**Background**

Research institutes study how insects find an odour source, and want to fly the experiment. A public research-funding body will buy by tender a small indoor quadcopter that carries a live hawkmoth antenna as its odour sensor. Students will fly, break and repair it. The maker is an electronic-instrument firm with board assembly, milling, turning, sheet-metal work and 3D printing in house. Its suppliers offer moulding, laminating, die-cutting, springs, motors, cells and connectors.

**Goals**

- Search at 0.4 m above the floor in a 1 m/s wind, turning into the wind by itself.
- Hold place and height without satellite or camera aids in the room, and notice obstacles on four sides.
- Amplify the antenna's signal by 60 dB between 0.4 and 10 Hz; the antenna's resistance is about 500 kΩ.
- Fly for 0.11 h on one charge, hovering on 7.8 W from a 3.7 V supply.
- Give total thrust of at least 1.5 times the take-off weight, with rotors at no more than 24,000 rpm.
- Let users change the antenna, battery, propellers and motors by hand, without soldering.

**Constraints**

- 3,000 aircraft a year. This is a middle-priced instrument: cost matters, but less than repeatable flight.
- Ready to fly with rotors turning, it stays within 180 mm long, 125 mm wide and 55 mm high. Take-off mass is at most 40 g.
- A hard landing puts ten times the aircraft's weight on one corner. The frame must survive.
- Use is in dry rooms.
- The institutes' plug-on circuit boards must fit: two rows of ten 0.5 mm square pins, 2 mm pitch, rows 22 mm apart.
- Their antenna holders must fit: three contacts at 2.54 mm pitch, with an electrode on each outer contact.
- Charging is through micro USB B.

The designer's answer:

## What 40 g and 125 mm leave for lift

At the 40 g limit, a thrust ratio of 1.5 asks for 60 g, or 15 g a rotor, at no more than 24,000 rpm. Thrust at a fixed speed goes with the fourth power of diameter, so the propeller comes first. I aim for 33.5 g in all, which makes hover 33.5 / 4 = 8.4 g a rotor.

A landing at ten times the weight puts 0.0335 × 9.81 × 10 = 3.3 N on one corner.

## Main choices

| Question | Chosen | Alternative | Why it loses |
|---|---|---|---|
| Frame | The main circuit board, with four arms | Separate 1 mm carbon plate of the same outline | About 1,200 mm² × 1 mm × 1.6 mg/mm³ = 1.9 g more, before any fasteners |
| Rotors | 45 mm | 40 mm | 15 × (40/45)⁴ = 9.4 g each; 37 g in all cannot lift a 40 g aircraft |
| | | 60 mm | 15 g of thrust takes about 0.7 × 60/45 = 0.93 mN m, above the motor's 0.9 peak |
| Turning into wind | Two fins behind the rear motors | One fin on the centreline | Stands before the aft range sensor and the charging socket |
| Battery | Above the main board | Below it | Blocks the downward camera and needs longer legs |
| Antenna | On the top board | On a boom ahead of the rotors | More than 40 mm of extra lead from a 500 kΩ source |

The motors stand 46 mm from the centre, 65 mm apart along each side. That leaves 20 mm between neighbouring discs, and each horizontal range sensor looks out through one of these gaps.

## The stack, from the floor up

The port's pins join the main board and the three decks, so no cable runs between them.

- The flow deck hangs under the main board at 9.9 mm. Its motion camera ends 6.7 mm above the floor, beside a height sensor.
- The main board lies at 13.4 to 15 mm.
- The cell lies on a foam pad, between header bodies that leave 0.2 mm on each side.
- The range deck at 23.2 mm presses on the cell. It carries four upright sensor boards. A fifth sensor looks up and stays shut down under the amplifier.
- The amplifier is at 30.8 mm. The antenna holder ends at 39.6 mm, above the rotors, where the air has not yet passed through them.

## Rotor torque against motor torque

A 7 × 16 mm brushed coreless motor drives each propeller directly. It needs one transistor, where a brushless motor needs a three-phase controller.

| | Needed | Available |
|---|---|---|
| Hover | 0.4 mN m | 0.6 rated |
| Full thrust | 0.7 mN m | 0.9 peak |
| Plug current while speeding up | 1.4 A | 1.5 A |

Full thrust is above the continuous rating, so it is for short climbs only. The motor's bronze bushes guide the shaft, and a polyester washer takes the 0.15 N pull.

Four motors speeding up and 0.26 A of electronics draw 4 × 1.4 + 0.26 = 5.9 A. The cell gives 0.25 Ah × 30 = 7.5 A, its plug carries 9 A and the main board 6 A, the tightest of the three. The main board and the motor plugs have under a tenth to spare on estimated currents. These are to be measured, and the firmware must speed the rotors up more gently if they are higher.

## Arms that are also circuit board

Each arm is 2.8 × 1.6 mm, with a section modulus of 2.8 × 1.6² / 6 = 1.19 mm³. Full thrust bends its root by 0.147 N × 24.2 mm = 3.6 N mm, or 3 MPa. The hard landing acts at the feet, about 29 mm from the root: 3.3 × 29 / 1.19 = 80 MPa, or 91 MPa in a board only 1.5 mm thick, against about 345 MPa for glass-epoxy laminate.

A moulded mount slides over the arm, holds the motor and forms two legs. Its ribs centre the arm and spring it onto two floors. It needs no screw and is meant to come off by hand.

## Fins that clear the rotors

The fins rise to 33.8 mm, above the propellers, so each tall vane begins well behind its disc; the gap at blade height is 22 mm. A shallow boom joins it to the aft leg of a rear mount.

Each fin has about 1,100 mm², centred 80 mm behind the aircraft's centre. Broadside to 1 m/s, the pair gives about 0.6 Pa × 0.0022 m² × 1.2 × 0.080 m = 0.13 mN m. That is a third of one rotor's hover torque, so the firmware leaves yaw free.

## Pieces and processes

| Piece | Material | Process and what it asks |
|---|---|---|
| Main board | FR4, 1.6 mm, six layers | Etched and routed; inner corners rounded by the cutter |
| Flow, range and amplifier decks; four sensor boards | FR4, 0.8 mm | The same; an arrow left open in each deck's solder mask |
| Four motor mounts | Clear amorphous polyamide, entered as PA6 | Injection moulded, 12,000 a year; draft, thin even walls, no slides |
| Propellers, two of each hand | PA6, black | Injection moulded, 6,000 of each hand a year |
| Two fins | PET film, 0.4 mm | Die-cut; one flat outline serves both sides |
| Battery pad | Self-adhesive polyurethane foam, 3 mm | Die-cut |

Bought: motors, cell with protection board, sensors, pin strips, sockets, stacking headers, plugs, charging tip, electrode wire and thread. The antenna is cut from a reared moth before flight.

## Leads

Each motor's two 0.7 mm leads leave through the mount's floor, pass two hooks under the arm and end in a plug at its root. All motors and plugs are alike; two sockets are wired in reverse for the clockwise rotors. The battery leads loop aft to a keyed plug, which enters a socket on a short pigtail.

## Assembly and repair

1. Solder the boards, with the motor sockets and pigtail on the main board.
2. Press the motors into their mounts and the propellers onto the shafts. Push the mounts onto the arms and plug in the leads.
3. Fit the pin strips, flow deck and stacking headers.
4. Stick down the pad, lay in the cell, then push on the range deck and amplifier.
5. Glue and tie the fins, push in the charging tip and join the battery plug.
6. Plug in the antenna holder and thread a fresh antenna onto its electrodes.

A motor leaves with its mount once its plug is pulled. The battery comes out after the two upper decks are lifted.

## Check against the brief

Release waits for the tests and other open work named below, including the speed limit in the firmware, the safety instructions and the spare rear mounts, which aren't in the model yet.

- **Size:** met; 158.6 × 110.1 × 47.4 mm, over discs, fin tips and antenna, within 180 × 125 × 55 mm.
- **Mass:** met by summing the parts, 33.5 g of the 40 g allowed; to be weighed with the boards' chips, which the model lacks.
- **Thrust ratio:** 60 / 33.5 = 1.8 by estimate; to be tested.
- **24,000 rpm:** full thrust is planned at this speed. A freshly charged cell could exceed it unless firmware limits the motors, so the firmware caps their duty cycle at U divided by the cell's voltage. U is the lowest mean voltage at which any motor of the trial lot turns its propeller at 24,000 rpm; U is to be measured and the limit to be tested.
- **Flight time and 7.8 W:** 7.8 / 3.7 = 2.1 A, so 0.25 Ah lasts 0.119 h. Flying 0.11 h uses 93% of the charge; to be tested, with aged cells too, and a cell of more capacity but the same size and weight found if they fall short.
- **Turning into the wind:** to be tested.
- **Holding place at 0.4 m, obstacles on four sides:** sensors provided; to be tested.
- **60 dB, 0.4 to 10 Hz:** a board is provided for the circuit, which is still to be designed; to be tested with live antennas.
- **Hard landing:** the arm passes by calculation; mounts and legs to be tested.
- **Hand repair:** met for antenna and battery. Propellers and motors need no soldering, but the forces to pull a propeller off its shaft and to press a motor out of its mount are to be tested. A broken rear mount has a fin glued to it, which can't be moved to a bare mount by hand. Its spare therefore comes in a left and a right version with the fin already glued and tied on, and is pushed onto the arm like any other, at the price of one more fin each. Until these spares are supplied, hand repair is missed for a broken rear mount.
- **Plug-on boards, antenna holder, micro USB:** met at the interfaces; room for a plug-on board's parts is to be checked. The antenna holder leaves no room for a full-size board above the amplifier, so such a board goes below it: the upright sensor boards end at 27.8 mm, which leaves 30.8 − 27.8 = 3 mm, and a 0.8 mm board with 1.9 mm sockets takes 2.7 mm. But the holder's solder tails end at 31.6 − 2.5 = 29.1 mm, only 0.5 mm above that board, or 0.2 mm with the amplifier pushed down onto its sockets, so parts beneath them could touch: the tails must be cut shorter. The battery leads cross behind the charging socket and must be held aside; a plain cable also needs the magnetic tip pulled out.
- **Dry rooms:** met; the boards are bare and suit nothing wetter.
- **Rotor guards:** the rotors have none, as the added weight would lift hover above 7.8 W, and blades at up to 24,000 rpm can cut fingers or hurt an eye. The instructions, printed and packed with each aircraft, demand safety glasses for all in the room, hands off until the rotors stand still, and the battery plug pulled before any repair. The hazard stays open: guards need weight saved elsewhere, or the buyer's leave to exceed 7.8 W, which is still to be asked.
- **Cost:** not costed; parts, moulds and labour at 3,000 a year are to be priced before release.

Trade-offs I accept, except for the last two, which need work before release:

- The fins alone move the balance about 3 mm aft, so each rear rotor lifts about 9.1 g. Sliding the cell forward would correct part of it, but cover more of the nose that carries the radio antenna.
- The mounts' grip depends on board thickness. At 1.6 ± 0.1 mm the spring rib's squeeze varies from 0.05 to 0.25 mm. The pull-off force is to be measured at both ends, and the rib or the board's tolerance changed if a mount works loose or sticks.
- The port accepts a deck either way round. Only a tinned arrow toward the nose guards against a reversed one: on top of the range deck and amplifier, and under the flow deck. An institute's own board may lack one, so the circuit must be shown to survive a reversed deck, or be given protection.

design.py (build123d, millimetres) builds the pieces and their assembly, and ends with product, the parts list, where each made piece names the folder of its shop programs. Its other words: bodies: what moves as one, the first standing still; joins: how the copies of a body hold; joints: a tree, each at 0 in the pose drawn; cables: drawn only; order: each copy with the way it comes from, and how far; show: about six seconds of the product at work; in_place: wound, tied or threaded where it sits; yearly: how many are made in a year; spec: the ratings, loads, sizes and flows of such a product; drives: what moves each axis; balances: it walks, flies, swims or balances. Part 1 of 2:

FILE: design.py
"""Odour-tracking nano quadcopter with a moth antenna. The nose points to -x, the fins to +x, and the feet stand on z = 0."""
import math

from build123d import *


UP = (Align.CENTER, Align.CENTER, Align.MIN)
DOWN = (Align.CENTER, Align.CENTER, Align.MAX)
AHEAD = (Align.MIN, Align.CENTER, Align.CENTER)

# Airframe
ARM = 46  # centre to each motor axis
ARMS = {"front right": 135, "rear right": 45, "rear left": -45, "front left": -135}  # M1 to M4
HANDS = {"front right": 1, "rear right": -1, "rear left": 1, "front left": -1}  # 1 turns anticlockwise from above
MOTOR_XY = ARM * math.cos(math.radians(45))
MAIN_Z, MAIN_T = 13.4, 1.6
MAIN_TOP = MAIN_Z + MAIN_T
ARM_W, ARM_ROOT, ARM_TIP = 2.8, 21.8, 39.9
WAIST = 14.2  # centre to the hollow edge between two arms
EAR_D, EAR_AT, EAR_HOLE = 4, 15, 1.6
NOSE_W, NOSE_TIP = 3.4, 19.2
TAIL_W, TAIL_END = 9.6, 18.7
ROUTER_R = 1

PIN, PIN_PITCH, PIN_COUNT, PIN_ROW = 0.5, 2, 10, 11
PIN_GRIP, PIN_HOLE = 0.48, 1  # opening of a contact; hole in a board
PIN_XS = [(n - (PIN_COUNT - 1) / 2) * PIN_PITCH for n in range(PIN_COUNT)]
ROW_L, ROW_W = PIN_COUNT * PIN_PITCH, 2
CONTACT = 0.9  # outside of a box contact
SOCKET_H, SOCKET_TAIL = 1.9, 1.5  # height; row to the middle of a solder tail
BAR_H, STRIP_UP = 0.8, 6.9
HEADER_H, HEADER_PIN = 4.3, 14.6
HEADER_Z = MAIN_TOP + SOCKET_H

# Decks
DECK_T = 0.8
MASK_T = 0.03  # solder mask
NOSE_ARROW = [(-8.5, 0), (-6.5, -1.5), (-6.5, -0.5), (-4.5, -0.5), (-4.5, 0.5), (-6.5, 0.5), (-6.5, 1.5)]  # left open in the mask, over tinned copper
FLOW_Z = MAIN_Z - BAR_H - SOCKET_H - DECK_T
FLOW_L, FLOW_W = 21, 28
FLOW_CHIP, FLOW_CHIP_H, LENS_D, LENS_H = 6, 2.2, 4.2, 1
HEIGHT_SENSOR_X = 7
RANGE_Z = 23.2
RANGE_TOP = RANGE_Z + DECK_T
RANGE_REACH, RANGE_TAB, RANGE_NECK, RANGE_CORNER = 16.9, 6.4, 13.6, (10.9, 14)
RANGE_WINDOW = [(-12.2, 3.2), (-6.5, 4.4), (-6.5, 7.8), (-9.6, 7.8), (-12.2, 5.3)]  # one on each side of the nose
UPRIGHT_AT, UPRIGHT_W, UPRIGHT_H = 15.2, 11, 3.8
PEG_W, PEG_L, PEG_HOLE = 1.3, 0.7, 1.55  # the corners of a peg just clear its plated hole, and it ends inside the deck
PEG_SPAN = UPRIGHT_W - PEG_W
LAND_PITCH, LAND_COUNT, HALF_HOLE = 1.2, 5, 0.5  # plated half holes in an upright's foot
UP_SENSOR_X = 5.5
TOF_L, TOF_W, TOF_H, TOF_Y = 4.9, 2.5, 1.56, 2.1  # VL53L1X package; its middle above the deck
TOF_EYES, HEIGHT_PACKAGE = 3, (4.4, 2.4, 1)  # emitter to receiver; VL53L0X package
AMP_Z, AMP_L, AMP_W, AMP_R = 30.8, 25, 27.5, 3
AMP_TOP = AMP_Z + DECK_T

# Antenna holder: turned-pin socket strips at 2.54 mm pitch
HOLDER_X, HOLDER_PITCH, HOLDER_W, HOLDER_H = -10.9, 2.54, 2.5, 2.8
BARREL_D, BARREL_H, HOLDER_TAIL_D, HOLDER_HOLE = 1.35, 1.2, 0.5, 0.8
HOLDER_TAIL = 2.5  # pushed right down, the amplifier seats on the range deck's sockets with its tails 0.2 clear
HOLDER_BORE, CLIP_GRIP, CLIP_FINGERS = 0.8, 0.48, 4  # the spring clip inside each contact
HOLDER_RISE = BARREL_H + HOLDER_H
HOLDER_YS = [-HOLDER_PITCH, 0, HOLDER_PITCH]
ANTENNA_Z = AMP_TOP + 2 * HOLDER_RISE
ELECTRODE_D, ELECTRODE_OUT, ELECTRODE_SPLAY = 0.075, 5, 17
LUMEN_D = 0.06  # the antenna's hollow grips the wire
ANTENNA_LEAN = 24
ANTENNA_LOOP = [(2.7, 0.4), (3.6, 2.6), (3.7, 5), (2.3, 7.3), (0, 8.1)]  # across, along the lean
ANTENNA_BASE_D, ANTENNA_TIP_D, ANTENNA_RINGS = 0.9, 0.7, 36

# Motor mount: the motor axis is z, and the arm runs to -x
DRAFT, SHUT_OFF = 1, 4
PARTING = 12.4
SLEEVE_D, SLEEVE_Z, SLEEVE_TOP = 8.7, 6.7, 16.6
BORE_D, BORE_DRAFT, RIB_D, RIBS = 7.1, 0.55, 6.8, 3  # crush ribs grip a 7 mm can
RIB_CREST, RIB_LEAD = 0.1, 1.3
FLOOR_T, FLOOR_HOLE, LEAD_SLOT = 0.9, 4, 1.9
LUG_W, LUG_R = 1, 2.5
CHANNEL_W, CHANNEL_TOP, CHANNEL_END = 4.5, 16.1, 23.6
ARM_PLAY, ARM_HEADROOM = 0.1, 0.15  # room on each side of the arm, and over it
ARM_GRIP, GRIP_H, GRIPS_AT = 0.05, 1, (8, 20.4)  # how far the side ribs reach into the arm, their height and their places
ARM_PRELOAD, PRELOAD_AT = 0.15, 13  # a rib under the first bridge springs the arm onto the two floors with about 25 N
LEAD_IN, FLOOR_LEAD = 20, 0.35  # angle of the ramps that the arm meets; depth of those on the floors
SLOT_HALF = ARM_W / 2 + ARM_PLAY
WINDOWS = [(ARM - ARM_TIP, 11), (14.4, 17.9), (19.7, 21.9)]  # open above; the bridges between them are open below
POCKET = (4.4, 5.3)
HOOKS = [(7.6, 9.6, 11, -1), (14.4, 14.4, 17.9, 1)]  # from, start of the lip, to, side; the floor is open only over a lip
HOOK_Z, HOOK_T, HOOK_LIP = 10.8, 0.8, 2
BARBS, BARB_Z, BARB_TIP = [(11, 9.2, 1), (14.4, 16.2, -1)], 11, 0.5  # steep edge, foot of the slope, side: one faces each hook
LEG_ANGLE, LEG_OFFSET, LEG_ROOT, LEG_R = 45, 0.7, 3.2, 0.45
LEG_FOOT, LEG_OUT, LEG_TOP_OUT = (4.1, 6.9), 7.4, 7.2
LEG_FOOT_T, LEG_T, LEG_TOP_T, LEG_TOP, LEG_SHOULDER, LEG_BLEND = 1.2, 1.55, 1.4, 16.5, 1.3, 0.9

# Coreless motor 7 x 16: z = 0 is the front face of the can
MOTOR_Z, CAN_D, CAN_L, SHAFT_D, SHAFT_OUT = 25, 7, 16, 0.8, 4.1
CAN_WALL, CAN_FRONT = 0.3, 0.4
TUBE_D, TUBE_NOSE, TUBE_END = 2, 0.4, -11.6
BUSH_D, BUSH_L, BUSH_PLAY = 1.5, 1.2, 0.04
MAGNET_D, MAGNET_TOP, MAGNET_L = 4.8, -1, 10.4
WINDING_D, WINDING_BORE, WINDING_L = 6.1, 5.1, 11.8
WASHER_D, WASHER_T, END_PLAY = 1.8, 0.2, 0.1
DISC_TOP, DISC_T = TUBE_END - END_PLAY - WASHER_T, 0.9
HUB_D, COMMUTATOR_D, COMMUTATOR_L, BARS = 1.2, 1.5, 1.9, 3
CAP_TOP, CAP_FLOOR, CAP_RIM, CAP_ROOM = -13.2, -15.2, 0.4, 5
BRUSH_T, BRUSH_H, BRUSH_Z = 0.08, 1.2, -13.9
MOTOR_SEAT = MOTOR_Z - CAN_L - CAP_RIM
LEAD_D, LEAD_Y = 0.7, 0.4
CURL_AT, CURL_R, CURLED = 19.7, 1, ("front left", "rear left")  # spare lead, wound up under the arm

# Propeller: z = 0 is the underside of the hub
PROP_Z, PROP_HUB_D, PROP_HUB_H, PROP_ANGLE = 25.6, 4, 3.4, -30
PROP_BORE, PROP_RIB_D, PROP_CREST, PROP_LEAD = 1, SHAFT_D - 0.05, 0.05, 0.4  # three crush ribs hold the shaft with about 15 N
BLADE_EDGE = 0.45
BLADE = [  # radius, leading edge, trailing edge, blade angle, height of the chord's middle, camber, thickness
    (1.2, 1.2, -1.2, 36, 1.6, 0, 1),
    (4, 1.6, -1.9, 31, 1.55, 0.1, 0.9),
    (8, 2.1, -2.9, 25, 1.55, 0.25, 0.8),
    (12, 2.5, -3.6, 21, 1.65, 0.3, 0.75),
    (16, 2.7, -3.8, 17, 1.85, 0.3, 0.75),
    (19, 2.5, -3.3, 15, 2.05, 0.25, 0.75),
    (21, 1.9, -2.3, 14, 2.2, 0.15, 0.7),
    (22, 1.2, -1.3, 13, 2.25, 0.05, 0.65),
    (22.5, 0.4, -0.4, 13, 2.3, 0, 0.55),
]

# Fin: x from the motor axis, y above the feet
FIN_T = 0.4
FIN_ROOT, FIN_END, BOOM_Z, BOOM_TOP, FIN_TOP = 4.4, 71, 5.7, 14.2, 33.8
FIN_KNEE, FIN_SHOULDER, FIN_KNEE_R, FIN_SHOULDER_R = 40.5, 46.5, 7, 9
FIN_HEEL, FIN_HEEL_R = (69, 13.5), 1.5
THREAD_D, LASH_AFT, LASH_FORE = 0.6, 7.8, (3.4, 4.9)
REAR_LEG_Y = MOTOR_XY + LEG_OFFSET

# Battery, plugs and leads
PAD_L, PAD_W, PAD_T, PAD_R = 27.5, 15, 3, 1  # from the chip antenna to the USB socket, over the pigtail's joints
PAD_BAY = (-1, 5.5, -2.5)  # from x, to x, down to y: keeps the foam off the inertial sensor and the barometer
CELL_FRONT, CELL_L, CELL_W, CELL_T = -16.3, 28, 19.6, 6.2
GUARD_L, GUARD_T = 4.6, 4.8
CELL_LEAD_D, CELL_LEAD_Y, PIGTAIL_D = 1.6, -8, 1.3
PIGTAIL_X, PIGTAIL_Y, PIGTAIL_HOLE = 12, 4.2, 1
POWER_PITCH, POWER_X, POWER_Y, POWER_Z = 2, 24, 6.8, 13
POWER_SOCKET, POWER_PLUG, POWER_IN = (6, 5.8, 4), (6, 4.6, 2.8), 4
POWER_END, SHRINK_L, SHRINK_W, SHRINK_H = POWER_X + POWER_SOCKET[0] - POWER_IN + POWER_PLUG[0], 3.5, 4.8, 2.8
PLUG_PITCH, PLUG_AT = 1.25, 17.3
PLUG_SOCKET, PLUG_BODY, PLUG_FLANGE = (4.3, 4.2, 3.2), (3.3, 3.2, 1.5), 0.6
PLUG_DROP = 2.1  # board to the plug's middle: it pulls out under the mount
PLUG_PIN, PLUG_HOLE, PLUG_LEG, PLUG_TAIL = 0.3, 0.5, 0.5, 0.5  # square pin; its hole; its leg behind the socket; its tip above the board
USB_X, USB_L, USB_W, USB_H = 14.3, 5.1, 7.5, 2.5
USB_PLUG, USB_DEPTH = (6.85, 1.8), 3.5  # micro USB B
TIP_STEPS = [(6.6, 1.2), (5.4, 1), (4, 1.4)]  # diameter, length


def tan(degrees):
    return math.tan(math.radians(degrees))


def on_arm(angle, radius, across=0):
    """The place in plan of a point on the arm at that angle."""
    point = Vector(radius, across).rotate(Axis.Z, angle)
    return point.X, point.Y


def pin_places():
    return [(x, side * PIN_ROW) for side in (-1, 1) for x in PIN_XS]


def tail_side(n):
    """The solder tails of a deck socket point left and right in turn."""
    return -1 if n % 2 else 1


# ---------------------------------------------------------------- boards

def make_main_board():
    with BuildPart() as board:
        with BuildSketch() as outline:
            with BuildLine():
                for angle in ARMS.values():
                    Polyline(*(on_arm(angle, r, side * ARM_W / 2) for r, side in ((ARM_ROOT, -1), (ARM_TIP, -1), (ARM_TIP, 1), (ARM_ROOT, 1))))
                    ThreePointArc(on_arm(angle, ARM_ROOT, ARM_W / 2), on_arm(angle + 45, WAIST), on_arm(angle + 90, ARM_ROOT, -ARM_W / 2))
            make_face()
            SlotCenterToCenter(2 * EAR_AT, EAR_D, rotation=90)
            with Locations((-NOSE_TIP / 2, 0)):
                SlotOverall(NOSE_TIP, NOSE_W)  # carries the radio's chip antenna
            with Locations((TAIL_END / 2, 0)):
                RectangleRounded(TAIL_END, TAIL_W, ROUTER_R)  # carries the USB socket
            corners = [(v, abs(v.X), abs(v.Y)) for v in outline.vertices()]
            fillet([v for v, x, y in corners if WAIST < max(x, y) < WAIST + 0.6], ROUTER_R / 2)
            fillet([v for v in outline.vertices() if math.hypot(v.X, v.Y) > ARM_TIP], 0.5)  # leads the arm into its mount
        extrude(amount=MAIN_T)
        with Locations(*pin_places()):
            Hole(PIN_HOLE / 2)
        with Locations((0, EAR_AT), (0, -EAR_AT)):
            Hole(EAR_HOLE / 2)
        with Locations((PIGTAIL_X, PIGTAIL_Y)), GridLocations(0, POWER_PITCH, 1, 2):
            Hole(PIGTAIL_HOLE / 2)
        with PolarLocations(PLUG_AT - PLUG_LEG, len(ARMS), ARMS["rear right"]), GridLocations(0, PLUG_PITCH, 1, 2):
            Hole(PLUG_HOLE / 2)
    return board.part


def make_flow_deck():
    with BuildPart() as deck:
        with BuildSketch():
            RectangleRounded(FLOW_L, FLOW_W, ROUTER_R)
        extrude(amount=DECK_T)
        with BuildSketch():
            Polygon(*NOSE_ARROW, align=None)  # underneath, where it is seen while the deck is fitted
        extrude(amount=MASK_T, mode=Mode.SUBTRACT)
        with Locations(*pin_places()):
            Hole(PIN_HOLE / 2)
    return deck.part


def make_range_deck():
    quarter = [(RANGE_REACH, RANGE_TAB), (RANGE_NECK, RANGE_TAB), (RANGE_CORNER[0], PIN_ROW - ROW_W), RANGE_CORNER, (RANGE_TAB, RANGE_REACH)]
    half = quarter + [(-x, y) for x, y in quarter[::-1]]
    with BuildPart() as deck:
        with BuildSketch() as outline:
            Polygon(*half, *((-x, -y) for x, y in half), align=None)
            for side in (-1, 1):
                Polygon(*[(x, side * y) for x, y in RANGE_WINDOW][::side], align=None, mode=Mode.SUBTRACT)
            fillet(outline.vertices(), ROUTER_R)
        extrude(amount=DECK_T)
        with Locations(*pin_places()):
            Hole(PIN_HOLE / 2)
        with PolarLocations(UPRIGHT_AT, 4), GridLocations(0, PEG_SPAN, 1, 2):
            Hole(PEG_HOLE / 2)
        with BuildSketch(Plane.XY.offset(DECK_T)):
            Polygon(*NOSE_ARROW, align=None)
        extrude(amount=-MASK_T, mode=Mode.SUBTRACT)
    return deck.part


def upright_blank():
    with BuildPart() as blank:
        with BuildSketch():
            Rectangle(UPRIGHT_W, UPRIGHT_H, align=(Align.CENTER, Align.MIN))
            with GridLocations(PEG_SPAN, 0, 2, 1):
                Rectangle(PEG_W, PEG_L, align=(Align.CENTER, Align.MAX))
            with GridLocations(PEG_SPAN - PEG_W - ROUTER_R, 0, 2, 1):
                Circle(ROUTER_R / 2, mode=Mode.SUBTRACT)  # relief for the router
        extrude(amount=DECK_T)
    return blank.part


def make_range_sensor_board():
    """Its foot (y = 0) stands on the range deck's lands, a half hole on each; the two pegs locate it and take the knocks."""
    blank = upright_blank()
    with BuildPart() as board:
        add(blank)
        with GridLocations(LAND_PITCH, 0, LAND_COUNT, 1):
            Hole(HALF_HOLE / 2)
    return board.part


def make_amplifier_board():
    with BuildPart() as board:
        with BuildSketch():
            RectangleRounded(AMP_L, AMP_W, AMP_R)
        extrude(amount=DECK_T)
        with Locations(*pin_places()):
            Hole(PIN_HOLE / 2)
        with Locations(*((HOLDER_X, y) for y in HOLDER_YS)):
            Hole(HOLDER_HOLE / 2)
        with BuildSketch(Plane.XY.offset(DECK_T)):
            Polygon(*NOSE_ARROW, align=None)
        extrude(amount=-MASK_T, mode=Mode.SUBTRACT)
    return board.part


# ---------------------------------------------------------------- mouldings and cut pieces

def wedge(near, far, z0, z1, lean):
    """A profile along the arm between two distances from the motor, true at the board's middle. lean 1 widens upward, -1 downward."""
    grow = [lean * (z - MAIN_Z - MAIN_T / 2) * tan(SHUT_OFF) for z in (z0, z1)]
    return [(-far - grow[0], z0), (-near + grow[0], z0), (-near + grow[1], z1), (-far - grow[1], z1)]


def bridges():
    """From and to of each bridge over the arm; the last one runs out at the channel's mouth."""
    return list(zip([far for _, far in WINDOWS], [near for near, _ in WINDOWS[1:]] + [CHANNEL_END + 1]))


def crush_rib(crest, root, width=RIB_CREST):
    """The section of a rib with flanks at 45 degrees, between two distances along x."""
    half = width / 2 + abs(root - crest)
    return [(crest, -width / 2), (root, -half), (root, half), (crest, width / 2)]


def ramped_rib(at, crest, root, width=RIB_CREST):
    """The section of a rib in the arm channel, with its ramp toward the mouth."""
    rise = abs(root - crest)
    return [(-at, crest), (-at + rise, root), (-at - width - rise / tan(LEAD_IN), root), (-at - width, crest)]


def mount_leg():
    def section(z, flare=0):
        taper = lambda foot, parting: foot + (parting - foot) * z / PARTING
        return z, taper(LEG_FOOT[0], LEG_ROOT) - flare, taper(LEG_FOOT[1], LEG_OUT), taper(LEG_FOOT_T, LEG_T)

    # The inner edge blends into the sleeve's floor
    sections = [section(0), section(SLEEVE_Z - LEG_BLEND), section(SLEEVE_Z - LEG_BLEND / 3, LEG_BLEND / 4), section(SLEEVE_Z + 0.1, LEG_BLEND),
                section(PARTING), (LEG_TOP, LEG_ROOT, LEG_TOP_OUT, LEG_TOP_T)]
    with BuildPart() as leg:
        for z, inner, outer, thick in sections:
            with BuildSketch(Plane.XY.offset(z)), Locations(((inner + outer) / 2, 0)):
                RectangleRounded(outer - inner, thick, LEG_R)
        loft(ruled=True)
        fillet(leg.edges().group_by(Axis.Z)[0], 0.3)
        with BuildSketch(Plane.XZ), Locations((LEG_TOP_OUT + 0.1 - LEG_SHOULDER, LEG_TOP + 0.05 - LEG_SHOULDER)):
            Rectangle(2 * LEG_SHOULDER, 2 * LEG_SHOULDER, align=Align.MIN)
            Circle(LEG_SHOULDER, mode=Mode.SUBTRACT)
        extrude(amount=LEG_T, both=True, mode=Mode.SUBTRACT)
    return leg.part


def make_motor_mount():
    leg = mount_leg()
    radius = lambda z: SLEEVE_D / 2 - abs(z - PARTING) * tan(DRAFT)
    side = lambda z: CHANNEL_W / 2 - abs(z - PARTING) * tan(DRAFT)
    slot, under, over = SLOT_HALF, MAIN_Z, MAIN_TOP + ARM_HEADROOM
    mouth = BORE_D / 2 + (SLEEVE_TOP - SLEEVE_Z - FLOOR_T) * tan(BORE_DRAFT)
    with BuildPart() as mount:
        with BuildSketch(Plane.XZ) as sleeve:
            Polygon((0, SLEEVE_Z), *((radius(z), z) for z in (SLEEVE_Z, PARTING, SLEEVE_TOP)), (0, SLEEVE_TOP), align=None)
            fillet(sleeve.vertices().group_by(Axis.Y)[0].sort_by(Axis.X)[-1], 0.5)
        revolve(axis=Axis.Z)
        with Locations(*(Rot(0, 0, way * LEG_ANGLE) * Pos(0, -way * LEG_OFFSET) for way in (-1, 1))):
            add(leg)
        # Arm channel, with a wire hook and a barb under each side wall
        with BuildSketch(Plane.YZ):
            Polygon((-side(PARTING), PARTING), (side(PARTING), PARTING), (side(CHANNEL_TOP), CHANNEL_TOP), (-side(CHANNEL_TOP), CHANNEL_TOP), align=None)
        extrude(amount=-CHANNEL_END)
        for near, far in WINDOWS + [POCKET]:
            with BuildSketch(Plane.XZ):
                Polygon(*wedge(near, far, under, CHANNEL_TOP, 1), align=None)
            extrude(amount=slot, both=True, mode=Mode.SUBTRACT)
        for near, far in bridges():
            with BuildSketch(Plane.XZ):
                Polygon(*wedge(near, far, PARTING, over, -1), align=None)
            extrude(amount=slot, both=True, mode=Mode.SUBTRACT)
        for near, lip, far, way in HOOKS:
            with BuildSketch(Plane.XZ.offset(-way * slot)):
                Polygon(*wedge(near, far, HOOK_Z, PARTING, 1), align=None)
            extrude(amount=CHANNEL_W / 2 - slot, dir=(0, way, 0))
            with BuildSketch(Plane.XZ.offset(-way * slot)):
                Polygon(*wedge(lip, far, HOOK_Z, HOOK_Z + HOOK_T, 1), align=None)
            extrude(amount=HOOK_LIP, dir=(0, -way, 0))
            with BuildSketch(Plane.XZ):
                Polygon(*wedge(lip, far, HOOK_Z + HOOK_T, under, 1), align=None)
            extrude(amount=slot, both=True, mode=Mode.SUBTRACT)
        for steep, foot, way in BARBS:
            tip = steep + way * (BARB_Z - PARTING) * tan(SHUT_OFF)
            with BuildSketch(Plane.XZ.offset(-way * slot)):
                Polygon((-steep, PARTING), (-tip, BARB_Z), (-tip + way * BARB_TIP, BARB_Z), (-foot, PARTING), align=None)
            extrude(amount=CHANNEL_W / 2 - slot, dir=(0, way, 0))
        # The arm lies flat on two floors, which take thrust and landings; each begins with a ramp
        for start in (HOOKS[0][1], WINDOWS[-1][1]):
            with BuildSketch(Plane.XZ):
                Polygon((-start - 0.1, under), (-start - 0.1, under - FLOOR_LEAD), (-start - 0.1 + FLOOR_LEAD / tan(LEAD_IN), under), align=None)
            extrude(amount=slot, both=True, mode=Mode.SUBTRACT)
        # Ribs on both walls centre it, and one under the first bridge presses it down between the floors
        with BuildSketch(Plane.XY.offset(under)):
            for x in GRIPS_AT:
                Polygon(*ramped_rib(x, ARM_W / 2 - ARM_GRIP, slot + 0.02), align=None)
            mirror(about=Plane.XZ)
        extrude(amount=GRIP_H)
        with BuildSketch(Plane.XZ):
            Polygon(*ramped_rib(PRELOAD_AT, MAIN_TOP - ARM_PRELOAD, over + 0.02, 3 * RIB_CREST), align=None)
        extrude(amount=slot, both=True)
        # Motor seat: a bore with ribs that lead the can in and grip it, three lugs on the floor, and the way out for the leads
        with BuildSketch(Plane.XZ):
            Polygon((0, SLEEVE_Z), (FLOOR_HOLE / 2, SLEEVE_Z), (FLOOR_HOLE / 2, SLEEVE_Z + FLOOR_T), (BORE_D / 2, SLEEVE_Z + FLOOR_T),
                    (mouth, SLEEVE_TOP), (0, SLEEVE_TOP), align=None)
        revolve(axis=Axis.Z, mode=Mode.SUBTRACT)
        with BuildSketch(Plane.XY.offset(SLEEVE_Z + FLOOR_T)), PolarLocations(0, RIBS):
            Polygon(*crush_rib(RIB_D / 2, mouth + 0.1), align=None)
        extrude(amount=SLEEVE_TOP - SLEEVE_Z - FLOOR_T - 0.1)
        with Locations((0, 0, SLEEVE_TOP)):
            Cone(RIB_D / 2 - 0.02, mouth - 0.01, RIB_LEAD, align=DOWN, mode=Mode.SUBTRACT)
        with Locations((0, 0, SLEEVE_Z + FLOOR_T)), PolarLocations(LUG_R, RIBS):
            Box(BORE_D / 2 + 0.2 - LUG_R, LUG_W, MOTOR_SEAT - SLEEVE_Z - FLOOR_T, align=(Align.MIN, Align.CENTER, Align.MIN))
        with BuildSketch(Plane.YZ):
            Polygon((-LEAD_SLOT / 2 - 0.3, SLEEVE_Z), (LEAD_SLOT / 2 + 0.3, SLEEVE_Z), (LEAD_SLOT / 2, PARTING), (-LEAD_SLOT / 2, PARTING), align=None)
        extrude(amount=-SLEEVE_D, mode=Mode.SUBTRACT)
    return mount.part


def blade_chord(station, hand):
    """Trailing edge, middle of the camber line and leading edge of one blade section."""
    radius, lead, trail, angle, height, camber, _ = station
    rise = (lead - trail) / 2 * tan(angle)
    return Vector(radius, hand * trail, height - rise), Vector(radius, hand * (lead + trail) / 2, height + camber), Vector(radius, hand * lead, height + rise)


def propeller(hand):
    with BuildPart() as blade:
        for station in BLADE:
            trail, middle, lead = (Vector(p.Y, p.Z) for p in blade_chord(station, hand))
            edge, belly = Vector(0, BLADE_EDGE / 2), Vector(0, station[-1] / 2)
            with BuildSketch(Plane.YZ.offset(station[0])):
                with BuildLine():
                    Spline(trail + edge, middle + belly, lead + edge)
                    Line(lead + edge, lead - edge)
                    Spline(lead - edge, middle - belly, trail - edge)
                    Line(trail - edge, trail + edge)
                make_face()
        loft()
    with BuildPart() as prop:
        Cylinder(PROP_HUB_D / 2, PROP_HUB_H, align=UP)
        fillet(prop.edges().filter_by(GeomType.CIRCLE), 0.4)
        with PolarLocations(0, 2):
            add(blade.part)
        Hole(PROP_BORE / 2)
        with BuildSketch(), PolarLocations(0, RIBS):
            Polygon(*crush_rib(PROP_RIB_D / 2, PROP_BORE / 2 + 0.02, PROP_CREST), align=None)
        extrude(amount=PROP_HUB_H)
        Cone(PROP_RIB_D / 2 + PROP_LEAD - 0.02, PROP_RIB_D / 2 - 0.02, PROP_LEAD, align=UP, mode=Mode.SUBTRACT)  # leads the shaft in
    return prop.part


def make_propeller_ccw():
    return propeller(1)


def make_propeller_cw():
    return propeller(-1)


def fin_corners():
    """The fin's outline: x, y and the radius at each corner."""
    return [(FIN_ROOT, BOOM_Z, 0.5), (FIN_HEEL[0], BOOM_Z, FIN_HEEL_R), (FIN_END, FIN_HEEL[1], 20), (FIN_END, FIN_TOP, 0.5),
            (FIN_SHOULDER, FIN_TOP, FIN_SHOULDER_R), (FIN_KNEE, BOOM_TOP, FIN_KNEE_R), (FIN_ROOT, BOOM_TOP, 0.5)]


def make_fin():
    with BuildPart() as fin:
        with BuildSketch() as outline:
            Polygon(*((x, y) for x, y, _ in fin_corners()), align=None)
            for x, y, radius in fin_corners():
                fillet(outline.vertices().sort_by_distance((x, y, 0))[0], radius)
        extrude(amount=FIN_T)
    return fin.part


def pad_corners():
    x, y, (fore, aft, floor) = PAD_L / 2, PAD_W / 2, PAD_BAY
    return [(-x, -y), (x, -y), (x, y), (aft, y), (aft, floor), (fore, floor), (fore, y), (-x, y)]


def make_battery_pad():
    with BuildPart() as pad:
        with BuildSketch() as outline:
            Polygon(*pad_corners(), align=None)
            fillet(outline.vertices(), PAD_R)
        extrude(amount=PAD_T)
    return pad.part


def make_left_lashing():
    """One turn of thread round the boom, and a slanted one round boom and leg."""
    outer, top = -LEG_T / 2 - FIN_T - THREAD_D / 2, BOOM_TOP + THREAD_D / 2
    turns = [((LASH_AFT + 0.4, BOOM_Z - THREAD_D / 2), (LASH_AFT + 0.4, top + 0.1), (THREAD_D - LEG_T) / 2, THREAD_D),
             (LASH_FORE, (LASH_AFT, top), (LEG_T + THREAD_D) / 2, THREAD_D + 0.04)]
    with BuildPart() as thread:
        for (x0, z0), (x1, z1), inner, thick in turns:
            with BuildLine() as turn:
                FilletPolyline((x0, outer, z0), (x1, outer, z1), (x1, inner, z1), (x0, inner, z0), radius=0.36, close=True)
            path = turn.wires()[0]
            with BuildSketch(Plane(path @ 0, z_dir=path % 0)):
                Circle(thick / 2)
            sweep(path=path)
    return thread.part


def make_right_lashing():
    return mirror(make_left_lashing(), Plane.XZ)


# ---------------------------------------------------------------- the motor, part by part

def tube(outer, bore, top, length):
    with BuildPart() as piece:
        with BuildSketch(Plane.XY.offset(top)):
            Circle(outer / 2)
            Circle(bore / 2, mode=Mode.SUBTRACT)
        extrude(amount=-length)
    return piece.part


def make_motor_can():
    with BuildPart() as can:
        Cylinder(CAN_D / 2, CAN_L, align=DOWN)
        fillet(can.edges().group_by(Axis.Z)[-1], 0.6)
        with Locations((0, 0, -CAN_FRONT)):
            Cylinder(CAN_D / 2 - CAN_WALL, CAN_L, align=DOWN, mode=Mode.SUBTRACT)
        Hole(TUBE_D / 2)
    return can.part


def make_motor_bearing_tube():
    return tube(TUBE_D, BUSH_D, TUBE_NOSE, TUBE_NOSE - TUBE_END)


def make_motor_bush():
    return tube(BUSH_D, SHAFT_D + BUSH_PLAY, 0, BUSH_L)


def make_motor_magnet():
    return tube(MAGNET_D, TUBE_D, MAGNET_TOP, MAGNET_L)


def make_motor_winding():
    return tube(WINDING_D, WINDING_BORE, DISC_TOP - DISC_T + WINDING_L, WINDING_L)


def make_motor_thrust_washer():
    return tube(WASHER_D, SHAFT_D, DISC_TOP + WASHER_T, WASHER_T)


def make_motor_shaft():
    with BuildPart() as shaft:
        with Locations((0, 0, SHAFT_OUT)):
            Cylinder(SHAFT_D / 2, SHAFT_OUT - CAP_FLOOR, align=DOWN)
        chamfer(shaft.edges().filter_by(GeomType.CIRCLE), 0.15)
    return shaft.part


def make_motor_rotor_disc():
    with BuildPart() as disc:
        with Locations((0, 0, DISC_TOP)):
            Cylinder(WINDING_BORE / 2, DISC_T, align=DOWN)
            Cylinder(HUB_D / 2, DISC_T + COMMUTATOR_L, align=DOWN)
            Hole(SHAFT_D / 2)
    return disc.part


def make_motor_commutator():
    with BuildPart() as bars:
        with BuildSketch(Plane.XY.offset(DISC_TOP - DISC_T)):
            Circle(COMMUTATOR_D / 2)
            Circle(HUB_D / 2, mode=Mode.SUBTRACT)
            with PolarLocations(HUB_D / 2, BARS):
                Rectangle(HUB_D, 0.1, mode=Mode.SUBTRACT)
        extrude(amount=-COMMUTATOR_L)
        with Locations((0, 0, DISC_TOP - DISC_T)), PolarLocations(COMMUTATOR_D / 2 - 0.1, BARS, 180 / BARS):
            Box((WINDING_D - COMMUTATOR_D) / 2, 0.5, 0.1, align=(Align.MIN, Align.CENTER, Align.MAX))  # risers, welded to the coil ends
    return bars.part


def brush_post():
    return -CAP_ROOM / 2 + 0.9, COMMUTATOR_D / 2 + BRUSH_T


def make_motor_end_cap():
    with BuildPart() as cap:
        with Locations((0, 0, CAP_TOP)):
            Cylinder(CAN_D / 2 - CAN_WALL, CAP_TOP + CAN_L, align=DOWN)
            Cylinder(CAP_ROOM / 2, CAP_TOP - CAP_FLOOR, align=DOWN, mode=Mode.SUBTRACT)
        with Locations((0, 0, -CAN_L)):
            Cylinder(CAN_D / 2 - 0.1, CAP_RIM, align=DOWN)
        with PolarLocations(0, 2), Locations((*brush_post(), CAP_FLOOR)):
            Box(1, 0.8, CAP_TOP - CAP_FLOOR, align=(Align.MAX, Align.MIN, Align.MIN))  # each post carries a brush
    return cap.part


def make_motor_brush():
    root, back = brush_post()
    with BuildPart() as brush:
        with BuildSketch(Plane.XZ.offset(-back)):
            with Locations((root - 0.6, BRUSH_Z)):
                Rectangle(1.3 - root, BRUSH_H, align=(Align.MIN, Align.CENTER))
            with Locations((root + 0.3, BRUSH_Z)), GridLocations(0, BRUSH_H / 3 + 0.04, 1, 2):
                Rectangle(CAP_ROOM, 0.12, align=(Align.MIN, Align.CENTER), mode=Mode.SUBTRACT)  # three fingers
        extrude(amount=BRUSH_T)
    return brush.part


# ---------------------------------------------------------------- connectors

def make_deck_socket_contacts():
    with BuildPart() as contacts:
        with GridLocations(PIN_PITCH, 0, PIN_COUNT, 1):
            Box(CONTACT - 0.2, CONTACT - 0.2, SOCKET_H - 0.1, align=UP)
            with Locations((0, 0, SOCKET_H / 2)):
                Box(CONTACT, CONTACT, SOCKET_H / 2)  # the barb that keeps it in the strip
        for n, x in enumerate(PIN_XS):
            with Locations((x, tail_side(n) * (SOCKET_TAIL + 0.5) / 2)):
                Box(PIN, SOCKET_TAIL + 0.5, 0.25, align=UP)
        with GridLocations(PIN_PITCH, 0, PIN_COUNT, 1):
            Box(PIN_GRIP, PIN_GRIP, SOCKET_H, align=UP, mode=Mode.SUBTRACT)
    return contacts.part


def make_deck_socket():
    contacts = make_deck_socket_contacts()
    with BuildPart() as socket:
        Box(ROW_L, ROW_W, SOCKET_H, align=UP)
        add(contacts, mode=Mode.SUBTRACT)
        with GridLocations(PIN_PITCH, 0, PIN_COUNT, 1):
            Box(CONTACT - 0.2, CONTACT - 0.2, SOCKET_H, align=UP, mode=Mode.SUBTRACT)
    return socket.part


def pin_row(low, high):
    with BuildPart() as pins:
        with Locations((0, 0, low)), GridLocations(PIN_PITCH, 0, PIN_COUNT, 1):
            Box(PIN, PIN, high - low, align=UP)
        ends = pins.edges().group_by(Axis.Z)
        chamfer(ends[0] + ends[-1], 0.15)
    return pins.part


def make_pin_strip_bar():
    with BuildPart() as bar:
        Box(ROW_L, ROW_W, BAR_H, align=DOWN)
        with GridLocations(PIN_PITCH, 0, PIN_COUNT, 1):
            Box(PIN, PIN, BAR_H, align=DOWN, mode=Mode.SUBTRACT)
    return bar.part


def make_pin_strip_pins():
    return pin_row(FLOW_Z - MAIN_Z, STRIP_UP)


def make_stacking_header():
    with BuildPart() as header:
        Box(ROW_L, ROW_W, HEADER_H, align=UP)
        with GridLocations(PIN_PITCH, 0, PIN_COUNT, 1):
            Box(CONTACT, CONTACT, HEADER_H - 0.3, align=UP, mode=Mode.SUBTRACT)
            Box(PIN, PIN, HEADER_H, align=UP, mode=Mode.SUBTRACT)
        with GridLocations(PIN_PITCH, ROW_W, PIN_COUNT, 2):
            Box(0.5, 0.3, HEADER_H, align=UP, mode=Mode.SUBTRACT)  # a flute outside each contact
    return header.part


def make_stacking_header_pins():
    tails = pin_row(HEADER_H - 0.5, HEADER_H + HEADER_PIN)
    with BuildPart() as pins:
        add(tails)
        with GridLocations(PIN_PITCH, 0, PIN_COUNT, 1):
            Box(CONTACT, CONTACT, HEADER_H - 0.3, align=UP)
            Box(PIN_GRIP, PIN_GRIP, HEADER_H - 0.7, align=UP, mode=Mode.SUBTRACT)
    return pins.part


def make_motor_socket():
    """Hangs under the board (z = 0), with its mouth to +x."""
    length, width, height = PLUG_SOCKET
    with BuildPart() as socket:
        with Locations((0, 0, -height / 2)):
            Box(length, width, height, align=AHEAD)
        with Locations((length - PLUG_BODY[0], 0, -PLUG_DROP)):
            Box(PLUG_BODY[0], PLUG_BODY[1] - 0.04, PLUG_BODY[2] - 0.04, align=AHEAD, mode=Mode.SUBTRACT)
        with Locations((length - 1.3, 0, -height)):
            Box(1.3, width, 0.7, align=AHEAD, mode=Mode.SUBTRACT)
        with Locations((0, 0, -PLUG_DROP)), GridLocations(0, PLUG_PITCH, 1, 2):
            Box(length, PLUG_PIN, PLUG_PIN, align=AHEAD, mode=Mode.SUBTRACT)
    return socket.part


def make_motor_socket_pins():
    """Bent up behind the socket, and soldered through the board."""
    with BuildPart() as pins:
        with Locations((-PLUG_LEG, 0, -PLUG_DROP)), GridLocations(0, PLUG_PITCH, 1, 2):
            Box(PLUG_LEG + 3.2, PLUG_PIN, PLUG_PIN, align=AHEAD)
            with Locations((0, 0, -PLUG_PIN / 2)):
                Box(PLUG_PIN, PLUG_PIN, PLUG_PIN / 2 + PLUG_DROP + MAIN_T + PLUG_TAIL, align=UP)
    return pins.part


def make_motor_plug():
    length, width, _ = PLUG_SOCKET
    with BuildPart() as plug:
        with Locations((length - PLUG_BODY[0], 0, -PLUG_DROP)):
            Box(*PLUG_BODY, align=AHEAD)
            with GridLocations(0, PLUG_PITCH, 1, 2):
                Box(2.5, PLUG_PIN, PLUG_PIN, align=AHEAD, mode=Mode.SUBTRACT)
        with Locations((length, 0, -PLUG_DROP - 0.15)):
            Box(PLUG_FLANGE, width, PLUG_BODY[2] + 0.3, align=AHEAD)
    return plug.part


def make_pigtail_socket():
    with BuildPart() as socket:
        Box(*POWER_SOCKET, align=AHEAD)
        fillet(socket.edges().filter_by(Axis.X), 0.4)
        with Locations((POWER_SOCKET[0] - POWER_IN, 0, 0)):
            Box(POWER_IN, POWER_PLUG[1] - 0.04, POWER_PLUG[2] - 0.04, align=AHEAD, mode=Mode.SUBTRACT)
    return socket.part


def make_battery_plug():
    with BuildPart() as plug:
        Box(*POWER_PLUG, align=AHEAD)
        with Locations((POWER_IN, 0, 0)):
            Box(POWER_PLUG[0] - POWER_IN, POWER_SOCKET[1] - 0.4, POWER_SOCKET[2] - 0.4, align=AHEAD)
    return plug.part


def make_plug_sleeve():
    with BuildPart() as sleeve:
        with BuildSketch(Plane.YZ):
            SlotOverall(SHRINK_W, SHRINK_H)
            SlotCenterToCenter(POWER_PITCH, CELL_LEAD_D, mode=Mode.SUBTRACT)
        extrude(amount=SHRINK_L)
        chamfer(sleeve.faces().sort_by(Axis.X)[-1].outer_wire().edges(), 0.4)
    return sleeve.part


def usb_section(width, height):
    """The micro USB B outline, bevelled toward the board."""
    w, h, bevel = width / 2, height / 2, 0.4 * height
    return [(-w + bevel, -h), (w - bevel, -h), (w, -h + bevel), (w, h), (-w, h), (-w, -h + bevel)]


def make_usb_socket():
    with BuildPart() as socket:
        with BuildSketch(Plane.YZ):
            RectangleRounded(USB_W, USB_H, 0.4)
        extrude(amount=USB_L)
        with BuildSketch(Plane.YZ.offset(USB_L)):
            Polygon(*usb_section(USB_PLUG[0] - 0.04, USB_PLUG[1] - 0.04), align=None)
        extrude(amount=-USB_DEPTH, mode=Mode.SUBTRACT)
        with Locations((USB_L / 2, 0, -0.2)), GridLocations(0, USB_W, 1, 2):
            Box(1.2, 0.4, 1.2, mode=Mode.SUBTRACT)  # where the solder tabs are lanced out
    return socket.part


def make_charging_tip():
    with BuildPart() as tip:
        with BuildSketch(Plane.YZ):
            Polygon(*usb_section(*USB_PLUG), align=None)
        extrude(amount=-USB_DEPTH + 0.1)
        start = 0
        for diameter, length in TIP_STEPS:
            with BuildSketch(Plane.YZ.offset(start)):
                Circle(diameter / 2)
            extrude(amount=length)
            start += length
            chamfer(tip.edges().group_by(Axis.X)[-1], 0.3)
    return tip.part


def make_holder_strip():
    with BuildPart() as strip:
        with BuildSketch(Plane.XY.offset(BARREL_H)):
            Rectangle(HOLDER_W, 3 * HOLDER_PITCH)
            with GridLocations(HOLDER_W, HOLDER_PITCH, 2, 4):
                Rectangle(0.6, 0.6, rotation=45, mode=Mode.SUBTRACT)  # break-off notches
            with GridLocations(0, HOLDER_PITCH, 1, 3):
                Circle(BARREL_D / 2, mode=Mode.SUBTRACT)
        extrude(amount=HOLDER_H)
    return strip.part


def make_holder_contact():
    mouth, grip, wall = HOLDER_RISE - 0.3, HOLDER_RISE - 1.5, HOLDER_BORE / 2
    with BuildPart() as clip:
        with BuildSketch(Plane.XZ):
            Polygon((wall - 0.03, mouth), (CLIP_GRIP / 2, grip), (CLIP_GRIP / 2, grip - 0.8), (CLIP_GRIP / 2 + 0.07, grip - 0.8), (CLIP_GRIP / 2 + 0.07, grip), (wall + 0.05, mouth), align=None)
        revolve(axis=Axis.Z)
        with PolarLocations(0, CLIP_FINGERS):
            Box(HOLDER_BORE, 0.08, mouth - 0.2, align=(Align.MIN, Align.CENTER, Align.MIN), mode=Mode.SUBTRACT)
    with BuildPart() as contact:
        Cylinder(BARREL_D / 2, HOLDER_RISE, align=UP)
        Cylinder(HOLDER_TAIL_D / 2, HOLDER_TAIL, align=DOWN)
        with Locations((0, 0, HOLDER_RISE)):
            CounterSinkHole(wall, BARREL_D / 2 - 0.15, HOLDER_TAIL + 0.1)
        add(clip.part)
    return contact.part


# ---------------------------------------------------------------- sensors and battery

def antenna_point(across, along):
    return Vector(-along * math.sin(math.radians(ANTENNA_LEAN)), across, along * math.cos(math.radians(ANTENNA_LEAN)))


def electrode_way():
    """From the mouth of an outer contact up into the antenna's leg."""
    return antenna_point(tan(ELECTRODE_SPLAY), 1).normalized()


def electrode_place(side):
    way = electrode_way()
    return Location((0, side * HOLDER_PITCH, 0), (0, 0, side * math.degrees(math.atan2(way.Y, way.X))))


def tinned_wire(diameter):
    """A wire with a tinned foot, which is soldered into the contact's clip."""
    way = electrode_way()
    with BuildPart() as wire:
        with Locations((0, 0, 0.05)):
            Cylinder(CLIP_GRIP / 2, 2, align=DOWN)
        with BuildSketch(Plane((0, 0, 0), z_dir=(math.hypot(way.X, way.Y), 0, way.Z))):
            Circle(diameter / 2)
        extrude(amount=ELECTRODE_OUT)
    return wire.part


def make_electrode():
    return tinned_wire(ELECTRODE_D)


def make_moth_antenna():
    loop = [antenna_point(-y, h) for y, h in ANTENNA_LOOP] + [antenna_point(y, h) for y, h in ANTENNA_LOOP[-2::-1]]
    path, normal, steps = Spline(*loop), antenna_point(0, 1).cross(Vector(0, 1, 0)), 2 * ANTENNA_RINGS
    electrode = tinned_wire(LUMEN_D)
    with BuildPart() as antenna:
        for n in range(steps + 1):
            diameter = ANTENNA_BASE_D + (ANTENNA_TIP_D - ANTENNA_BASE_D) * n / steps
            with BuildSketch(Plane(path @ (n / steps), x_dir=normal, z_dir=path % (n / steps))):
                Circle(diameter / 2 * (1 if n % 2 else 0.88))  # the flagellum is ringed
        loft(ruled=True)
        with Locations(electrode_place(-1), electrode_place(1)):
            add(electrode, mode=Mode.SUBTRACT)
    return antenna.part


def sensor_case(length, width, height):
    with BuildPart() as sensor:
        Box(length, width, height, align=UP)
        with Locations((0, 0, height)), GridLocations(TOF_EYES, 0, 2, 1):
            Box(1.1, 1.6, 0.2, align=DOWN, mode=Mode.SUBTRACT)
    return sensor.part


def sensor_windows(height):
    with BuildPart() as windows:
        with Locations((0, 0, height - 0.2)), GridLocations(TOF_EYES, 0, 2, 1):
            Box(1.1, 1.6, 0.15, align=UP)
    return windows.part


def make_range_sensor():
    return sensor_case(TOF_L, TOF_W, TOF_H)


def make_range_sensor_windows():
    return sensor_windows(TOF_H)


def make_height_sensor():
    return sensor_case(*HEIGHT_PACKAGE)


def make_height_sensor_windows():
    return sensor_windows(HEIGHT_PACKAGE[2])


def make_flow_camera():
    with BuildPart() as camera:
        Box(FLOW_CHIP, FLOW_CHIP, FLOW_CHIP_H, align=UP)
        with Locations((0, 0, FLOW_CHIP_H)):
            Cylinder(LENS_D / 2, LENS_H, align=UP)
        chamfer(camera.edges().group_by(Axis.Z)[-1], 0.3)
        with Locations((0, 0, FLOW_CHIP_H + LENS_H)):
            CounterSinkHole(0.6, 1.2, LENS_H)  # the lens's aperture
    return camera.part


def make_battery_cell():
    with BuildPart() as cell:
        Box(CELL_L, CELL_W, CELL_T, align=AHEAD)
        fillet(cell.edges().filter_by(Axis.X), 1.6)
        fillet(cell.faces().sort_by(Axis.X)[0].edges(), 1.2)
        with Locations((CELL_L / 2 + 1, 0, 0.8)), GridLocations(0, CELL_W, 1, 2):
            Box(CELL_L - 2, 0.3, 0.2, mode=Mode.SUBTRACT)  # edges of the folded seams
    return cell.part


def make_battery_protection():
    with BuildPart() as guard:
        with Locations((CELL_L, 0, (CELL_T - GUARD_T) / 2 - 0.4)):
            Box(GUARD_L, CELL_W - 0.4, GUARD_T, align=AHEAD)
        fillet(guard.edges().filter_by(Axis.X), 1)
        fillet(guard.faces().sort_by(Axis.X)[-1].edges(), 0.6)
    return guard.part


# ---------------------------------------------------------------- places

def arm_place(name, z=0):
    return Location((*on_arm(ARMS[name], ARM), z), (0, 0, ARMS[name]))


def upright_place(n):
    """The upright boards look aft, right, ahead and left."""
    return Rot(0, 0, 90 * n) * Location(Plane.YZ.offset(UPRIGHT_AT - DECK_T / 2).shift_origin((UPRIGHT_AT - DECK_T / 2, 0, RANGE_TOP)))

MOTORS = [arm_place(name, MOTOR_Z) for name in ARMS]
MOTOR_SOCKETS = [Location((*on_arm(angle, PLUG_AT), MAIN_Z), (0, 0, angle)) for angle in ARMS.values()]
DECKS = {"Flow deck-1": FLOW_Z + DECK_T, "Main board-1": MAIN_TOP, "Range deck-1": RANGE_TOP, "Amplifier board-1": AMP_TOP}
DECK_SOCKETS = [Pos(0, side * PIN_ROW, top) for top in DECKS.values() for side in (-1, 1)]
RANGE_SENSORS = [upright_place(n) * Pos(0, TOF_Y, DECK_T) for n in range(4)] + [Location((UP_SENSOR_X, 0, RANGE_TOP), (0, 0, 90))]
HEIGHT_SENSOR = Location((HEIGHT_SENSOR_X, 0, FLOW_Z), (180, 0, 90))
CELL = Pos(CELL_FRONT, 0, RANGE_Z - CELL_T / 2)
ANTENNA = Pos(HOLDER_X, 0, ANTENNA_Z)

if __name__ == "__main__":
    mount, fin, upright = make_motor_mount(), make_fin(), make_range_sensor_board()
    ccw, cw = make_propeller_ccw(), make_propeller_cw()
    can, bearing_tube, bush, magnet = make_motor_can(), make_motor_bearing_tube(), make_motor_bush(), make_motor_magnet()
    shaft, winding, disc, commutator = make_motor_shaft(), make_motor_winding(), make_motor_rotor_disc(), make_motor_commutator()
    washer, end_cap, brush = make_motor_thrust_washer(), make_motor_end_cap(), make_motor_brush()
    socket, socket_contacts, bar, strip_pins = make_deck_socket(), make_deck_socket_contacts(), make_pin_strip_bar(), make_pin_strip_pins()
    header, header_pins = make_stacking_header(), make_stacking_header_pins()
    motor_socket, motor_pins, motor_plug = make_motor_socket(), make_motor_socket_pins(), make_motor_plug()
    holder, contact, electrode = make_holder_strip(), make_holder_contact(), make_electrode()
    sensor, windows = make_range_sensor(), make_range_sensor_windows()
    assembly = Compound(children=[
        Pos(0, 0, MAIN_Z) * make_main_board(),  # Main board-1
        *[arm_place(name) * mount for name in ARMS],  # Motor mount
        *[place * can for place in MOTORS],  # Motor can
        *[place * bearing_tube for place in MOTORS],  # Motor bearing tube
        *[place * Pos(0, 0, z) * bush for place in MOTORS for z in (TUBE_NOSE, TUBE_END + BUSH_L)],  # Motor bush
        *[place * magnet for place in MOTORS],  # Motor magnet
        *[place * end_cap for place in MOTORS],  # Motor end cap
        *[place * Rot(0, 0, turn) * brush for place in MOTORS for turn in (0, 180)],  # Motor brush
        *[place * shaft for place in MOTORS],  # Motor shaft
        *[place * disc for place in MOTORS],  # Motor rotor disc
        *[place * winding for place in MOTORS],  # Motor winding
        *[place * commutator for place in MOTORS],  # Motor commutator
        *[place * washer for place in MOTORS],  # Motor thrust washer
        *[Location((*on_arm(ARMS[name], ARM), PROP_Z), (0, 0, PROP_ANGLE)) * ccw for name in ARMS if HANDS[name] > 0],  # Propeller CCW
        *[Location((*on_arm(ARMS[name], ARM), PROP_Z), (0, 0, PROP_ANGLE)) * cw for name in ARMS if HANDS[name] < 0],  # Propeller CW
        *[place * motor_socket for place in MOTOR_SOCKETS],  # Motor socket
        *[place * motor_pins for place in MOTOR_SOCKETS],  # Motor socket pins
        *[place * motor_plug for place in MOTOR_SOCKETS],  # Motor plug
        Location((MOTOR_XY, -REAR_LEG_Y - LEG_T / 2, 0), (90, 0, 0)) * fin,  # Fin-1
        Location((MOTOR_XY, REAR_LEG_Y + LEG_T / 2 + FIN_T, 0), (90, 0, 0)) * fin,  # Fin-2
        Pos(MOTOR_XY, -REAR_LEG_Y, 0) * make_left_lashing(),  # Left lashing-1
        Pos(MOTOR_XY, REAR_LEG_Y, 0) * make_right_lashing(),  # Right lashing-1
        *[place * socket for place in DECK_SOCKETS],  # Deck socket
        *[place * socket_contacts for place in DECK_SOCKETS],  # Deck socket contacts
        *[Pos(0, side * PIN_ROW, MAIN_Z) * bar for side in (-1, 1)],  # Pin strip bar
        *[Pos(0, side * PIN_ROW, MAIN_Z) * strip_pins for side in (-1, 1)],  # Pin strip pins
        *[Pos(0, side * PIN_ROW, HEADER_Z) * header for side in (-1, 1)],  # Stacking header
        *[Pos(0, side * PIN_ROW, HEADER_Z) * header_pins for side in (-1, 1)],  # Stacking header pins
        Pos(0, 0, FLOW_Z) * make_flow_deck(),  # Flow deck-1
        Location((0, 0, FLOW_Z), (180, 0, 0)) * make_flow_camera(),  # Flow camera-1
        HEIGHT_SENSOR * make_height_sensor(),  # Height sensor-1
        HEIGHT_SENSOR * make_height_sensor_windows(),  # Height sensor windows-1
        Pos(0, 0, MAIN_TOP) * make_battery_pad(),  # Battery pad-1
        CELL * make_battery_cell(),  # Battery cell-1
        CELL * make_battery_protection(),  # Battery protection-1
        Pos(POWER_END - POWER_PLUG[0], POWER_Y, POWER_Z) * make_battery_plug(),  # Battery plug-1
        Pos(POWER_END, POWER_Y, POWER_Z) * make_plug_sleeve(),  # Plug sleeve-1
        Pos(POWER_X, POWER_Y, POWER_Z) * make_pigtail_socket(),  # Pigtail socket-1
        Pos(USB_X, 0, MAIN_TOP + USB_H / 2) * make_usb_socket(),  # USB socket-1
        Pos(USB_X + USB_L, 0, MAIN_TOP + USB_H / 2) * make_charging_tip(),  # Charging tip-1
        Pos(0, 0, RANGE_Z) * make_range_deck(),  # Range deck-1
        *[upright_place(n) * upright for n in range(4)],  # Range sensor board
        *[place * sensor for place in RANGE_SENSORS],  # Range sensor
        *[place * windows for place in RANGE_SENSORS],  # Range sensor windows
        Pos(0, 0, AMP_Z) * make_amplifier_board(),  # Amplifier board-1
        *[Pos(HOLDER_X, 0, AMP_TOP + n * HOLDER_RISE) * holder for n in range(2)],  # Holder strip
        *[Pos(HOLDER_X, y, AMP_TOP + n * HOLDER_RISE) * contact for n in range(2) for y in HOLDER_YS],  # Holder contact
        *[ANTENNA * electrode_place(side) * electrode for side in (-1, 1)],  # Electrode
        ANTENNA * make_moth_antenna(),  # Moth antenna-1
    ])


# ---------------------------------------------------------------- product

def copies(number, *pieces):
    return [f"{piece}-{number}" for piece in pieces]


def pair(n, *pieces):
    """The two copies of each piece that belong to the nth unit."""
    return copies(2 * n - 1, *pieces) + copies(2 * n, *pieces)


def both_rows(n, side, *pieces):
    """Two steps of the order: the left and the right connector of the nth pair, from above (1) or below (-1)."""
    return [{"put": copies(number, *pieces), "from": [0, 0, side], "travel": 12} for number in (2 * n - 1, 2 * n)]


def rotor(n):
    return copies(n, "Motor shaft", "Motor rotor disc", "Motor winding", "Motor commutator", "Motor thrust washer")


def motor(n):
    return copies(n, "Motor can", "Motor bearing tube", "Motor magnet", "Motor end cap") + pair(n, "Motor bush", "Motor brush") + rotor(n)


def holder_unit(n):
    return [f"Holder strip-{n}"] + [f"Holder contact-{3 * n - k}" for k in (2, 1, 0)]


def outward(name):
    return [*on_arm(ARMS[name], 1), 0]


def along(points):
    """A cable's way on the frame, from places and directions."""
    return [["frame", [round(v, 2) for v in at], [round(v, 3) for v in Vector(way).normalized()]] for at, way in points]


def motor_lead(name, way_of_plug):
    """Out of the end cap, through the mount's floor and slot, over both hooks and into the plug. Spare length is curled or twisted."""
    side = way_of_plug if name in CURLED else -way_of_plug
    run, y, plug_x = PARTING - LEAD_D / 2 - 0.05, side * LEAD_Y, PLUG_AT + PLUG_SOCKET[0] + PLUG_FLANGE - ARM
    way = [((0, y, MOTOR_SEAT), (0, 0, -1)), ((-2.2, y, SLEEVE_Z - 0.3), (-1, 0, 0)), ((-4.2, y, 7.7), (-1, 0, 2.1)), ((-5.6, y, 10.7), (-1, 0, 2.1)),
           ((-HOOKS[0][0], y, run), (-1, 0, 0)), ((-HOOKS[1][0], y, run), (-1, 0, 0)), ((-HOOKS[1][2], y, run), (-1, 0, 0))]
    if name in CURLED:
        turns = [(k, Vector(0, 0, CURL_R).rotate(Axis.Y, -90 * k)) for k in range(5)]
        way += [(Vector(-CURL_AT, y * (1 + k / 2), run - CURL_R) + spoke, spoke.rotate(Axis.Y, -90)) for k, spoke in turns]
    else:
        way += [(((plug_x - HOOKS[1][2]) / 2, 0, run - LEAD_Y - 0.1 + way_of_plug * LEAD_Y), (-1, way_of_plug / 4, -0.15))]
    way += [((plug_x, way_of_plug * PLUG_PITCH / 2, MAIN_Z - PLUG_DROP), (-1, 0, 0))]
    return along([((arm_place(name) * Pos(at)).position, Vector(direction).rotate(Axis.Z, ARMS[name])) for at, direction in way])


def battery_lead(z, side):
    start, y = CELL_FRONT + CELL_L + GUARD_L, POWER_Y + side * POWER_PITCH / 2
    return along([((start, CELL_LEAD_Y, z), (1, 0, -0.3)), ((27, CELL_LEAD_Y + 0.6, z - 2.7), (1, 0.15, -0.2)), ((38.7 + side * 0.4, 2.4, z - 5.7 - side * 0.3), (0.3, 1, -0.3)),
                  ((POWER_END + SHRINK_L, y, POWER_Z), (-1, 0, 0)), ((POWER_END, y, POWER_Z), (-1, 0, 0))])


def pigtail(side):
    y, bend = side * POWER_PITCH / 2, 3.2 * PIGTAIL_D
    return along([((PIGTAIL_X, PIGTAIL_Y + y, MAIN_Z), (0, 0, -1)), ((PIGTAIL_X + bend, PIGTAIL_Y + y + 0.6, MAIN_Z - bend), (1, 0.25, 0)), ((POWER_X, POWER_Y + y, POWER_Z), (1, 0, 0.3))])


def bought(name, material, finish, grams, **more):
    return {"bought": name, "material": material, "finish": finish, "grams": grams, **more}


NUMBERED = list(enumerate(ARMS, 1))
PROPELLERS = {1: "Propeller CCW-1", 2: "Propeller CW-1", 3: "Propeller CCW-2", 4: "Propeller CW-2"}
MOTOR = "brushed coreless motor 7 x 16, shaft 0.8, 4.2 V, 1 A, 14000 rpm/V"
DECK_SOCKET = "pass-through socket strip 1x10, 2 mm pitch, 1.9 mm high, surface mount, 2 A"
PIN_STRIP = "pin strip 1x10, 2 mm pitch, 0.5 mm square pins, 10.4 mm long"
HEADER = "stacking header 1x10, 2 mm pitch, 4.3 mm body, 14.6 mm pins"
MOTOR_SOCKET = "wire-to-board socket, 2-way, 1.25 mm pitch, side entry, through-hole, 1.5 A"  # carries 1.1 A at full thrust and 1.4 A in speeding up
HOLDER = "turned-pin socket strip 1x3, 2.54 mm pitch"
BATTERY = "lithium polymer battery 3.7 V 0.25 Ah 30 C, with protection board and leads"  # size 682030; gives 7.5 A
BATTERY_PLUG = "battery plug, 2-way, 2 mm pitch, solid 1 mm contacts (BT2.0), keyed, 9 A, with a shrunk sleeve"
RANGER, ALTIMETER = "VL53L1X time-of-flight range sensor, 2.8 V", "VL53L0X time-of-flight range sensor, 2.8 V"
# The motor gives 0.68 mN m an ampere. A propeller asks 0.4 mN m to hover at 18,500 rpm, and 0.7 for its 15 g of thrust at 24,000.
TOP_SPEED, RATED_TORQUE, PEAK_TORQUE = 24000 * 6, 0.0006, 0.0009  # degrees a second; N m

product = {
    "name": "Odour-tracking quadcopter drone with a moth antenna",
    "yearly": 3000,
    "balances": True,
    "pieces": {
        "Main board": {"folder": "main_board", "material": "FR4", "finish": "black plastic"},
        "Flow deck": {"folder": "flow_deck", "material": "FR4", "finish": "black plastic"},
        "Range deck": {"folder": "range_deck", "material": "FR4", "finish": "black plastic"},
        "Range sensor board": {"folder": "range_sensor_board", "material": "FR4", "finish": "black plastic"},
        "Amplifier board": {"folder": "amplifier_board", "material": "FR4", "finish": "#1f8a55 plastic"},
        "Motor mount": {"folder": "motor_mount", "material": "PA6", "finish": "clear"},  # PA6 is milky: the true grade is a clear amorphous polyamide
        "Propeller CCW": {"folder": "propeller_ccw", "material": "PA6", "finish": "black plastic"},
        "Propeller CW": {"folder": "propeller_cw", "material": "PA6", "finish": "black plastic"},
        "Fin": {"folder": "fin", "material": "PET", "finish": "#4a4f80 plastic"},  # tinted film that lets light through
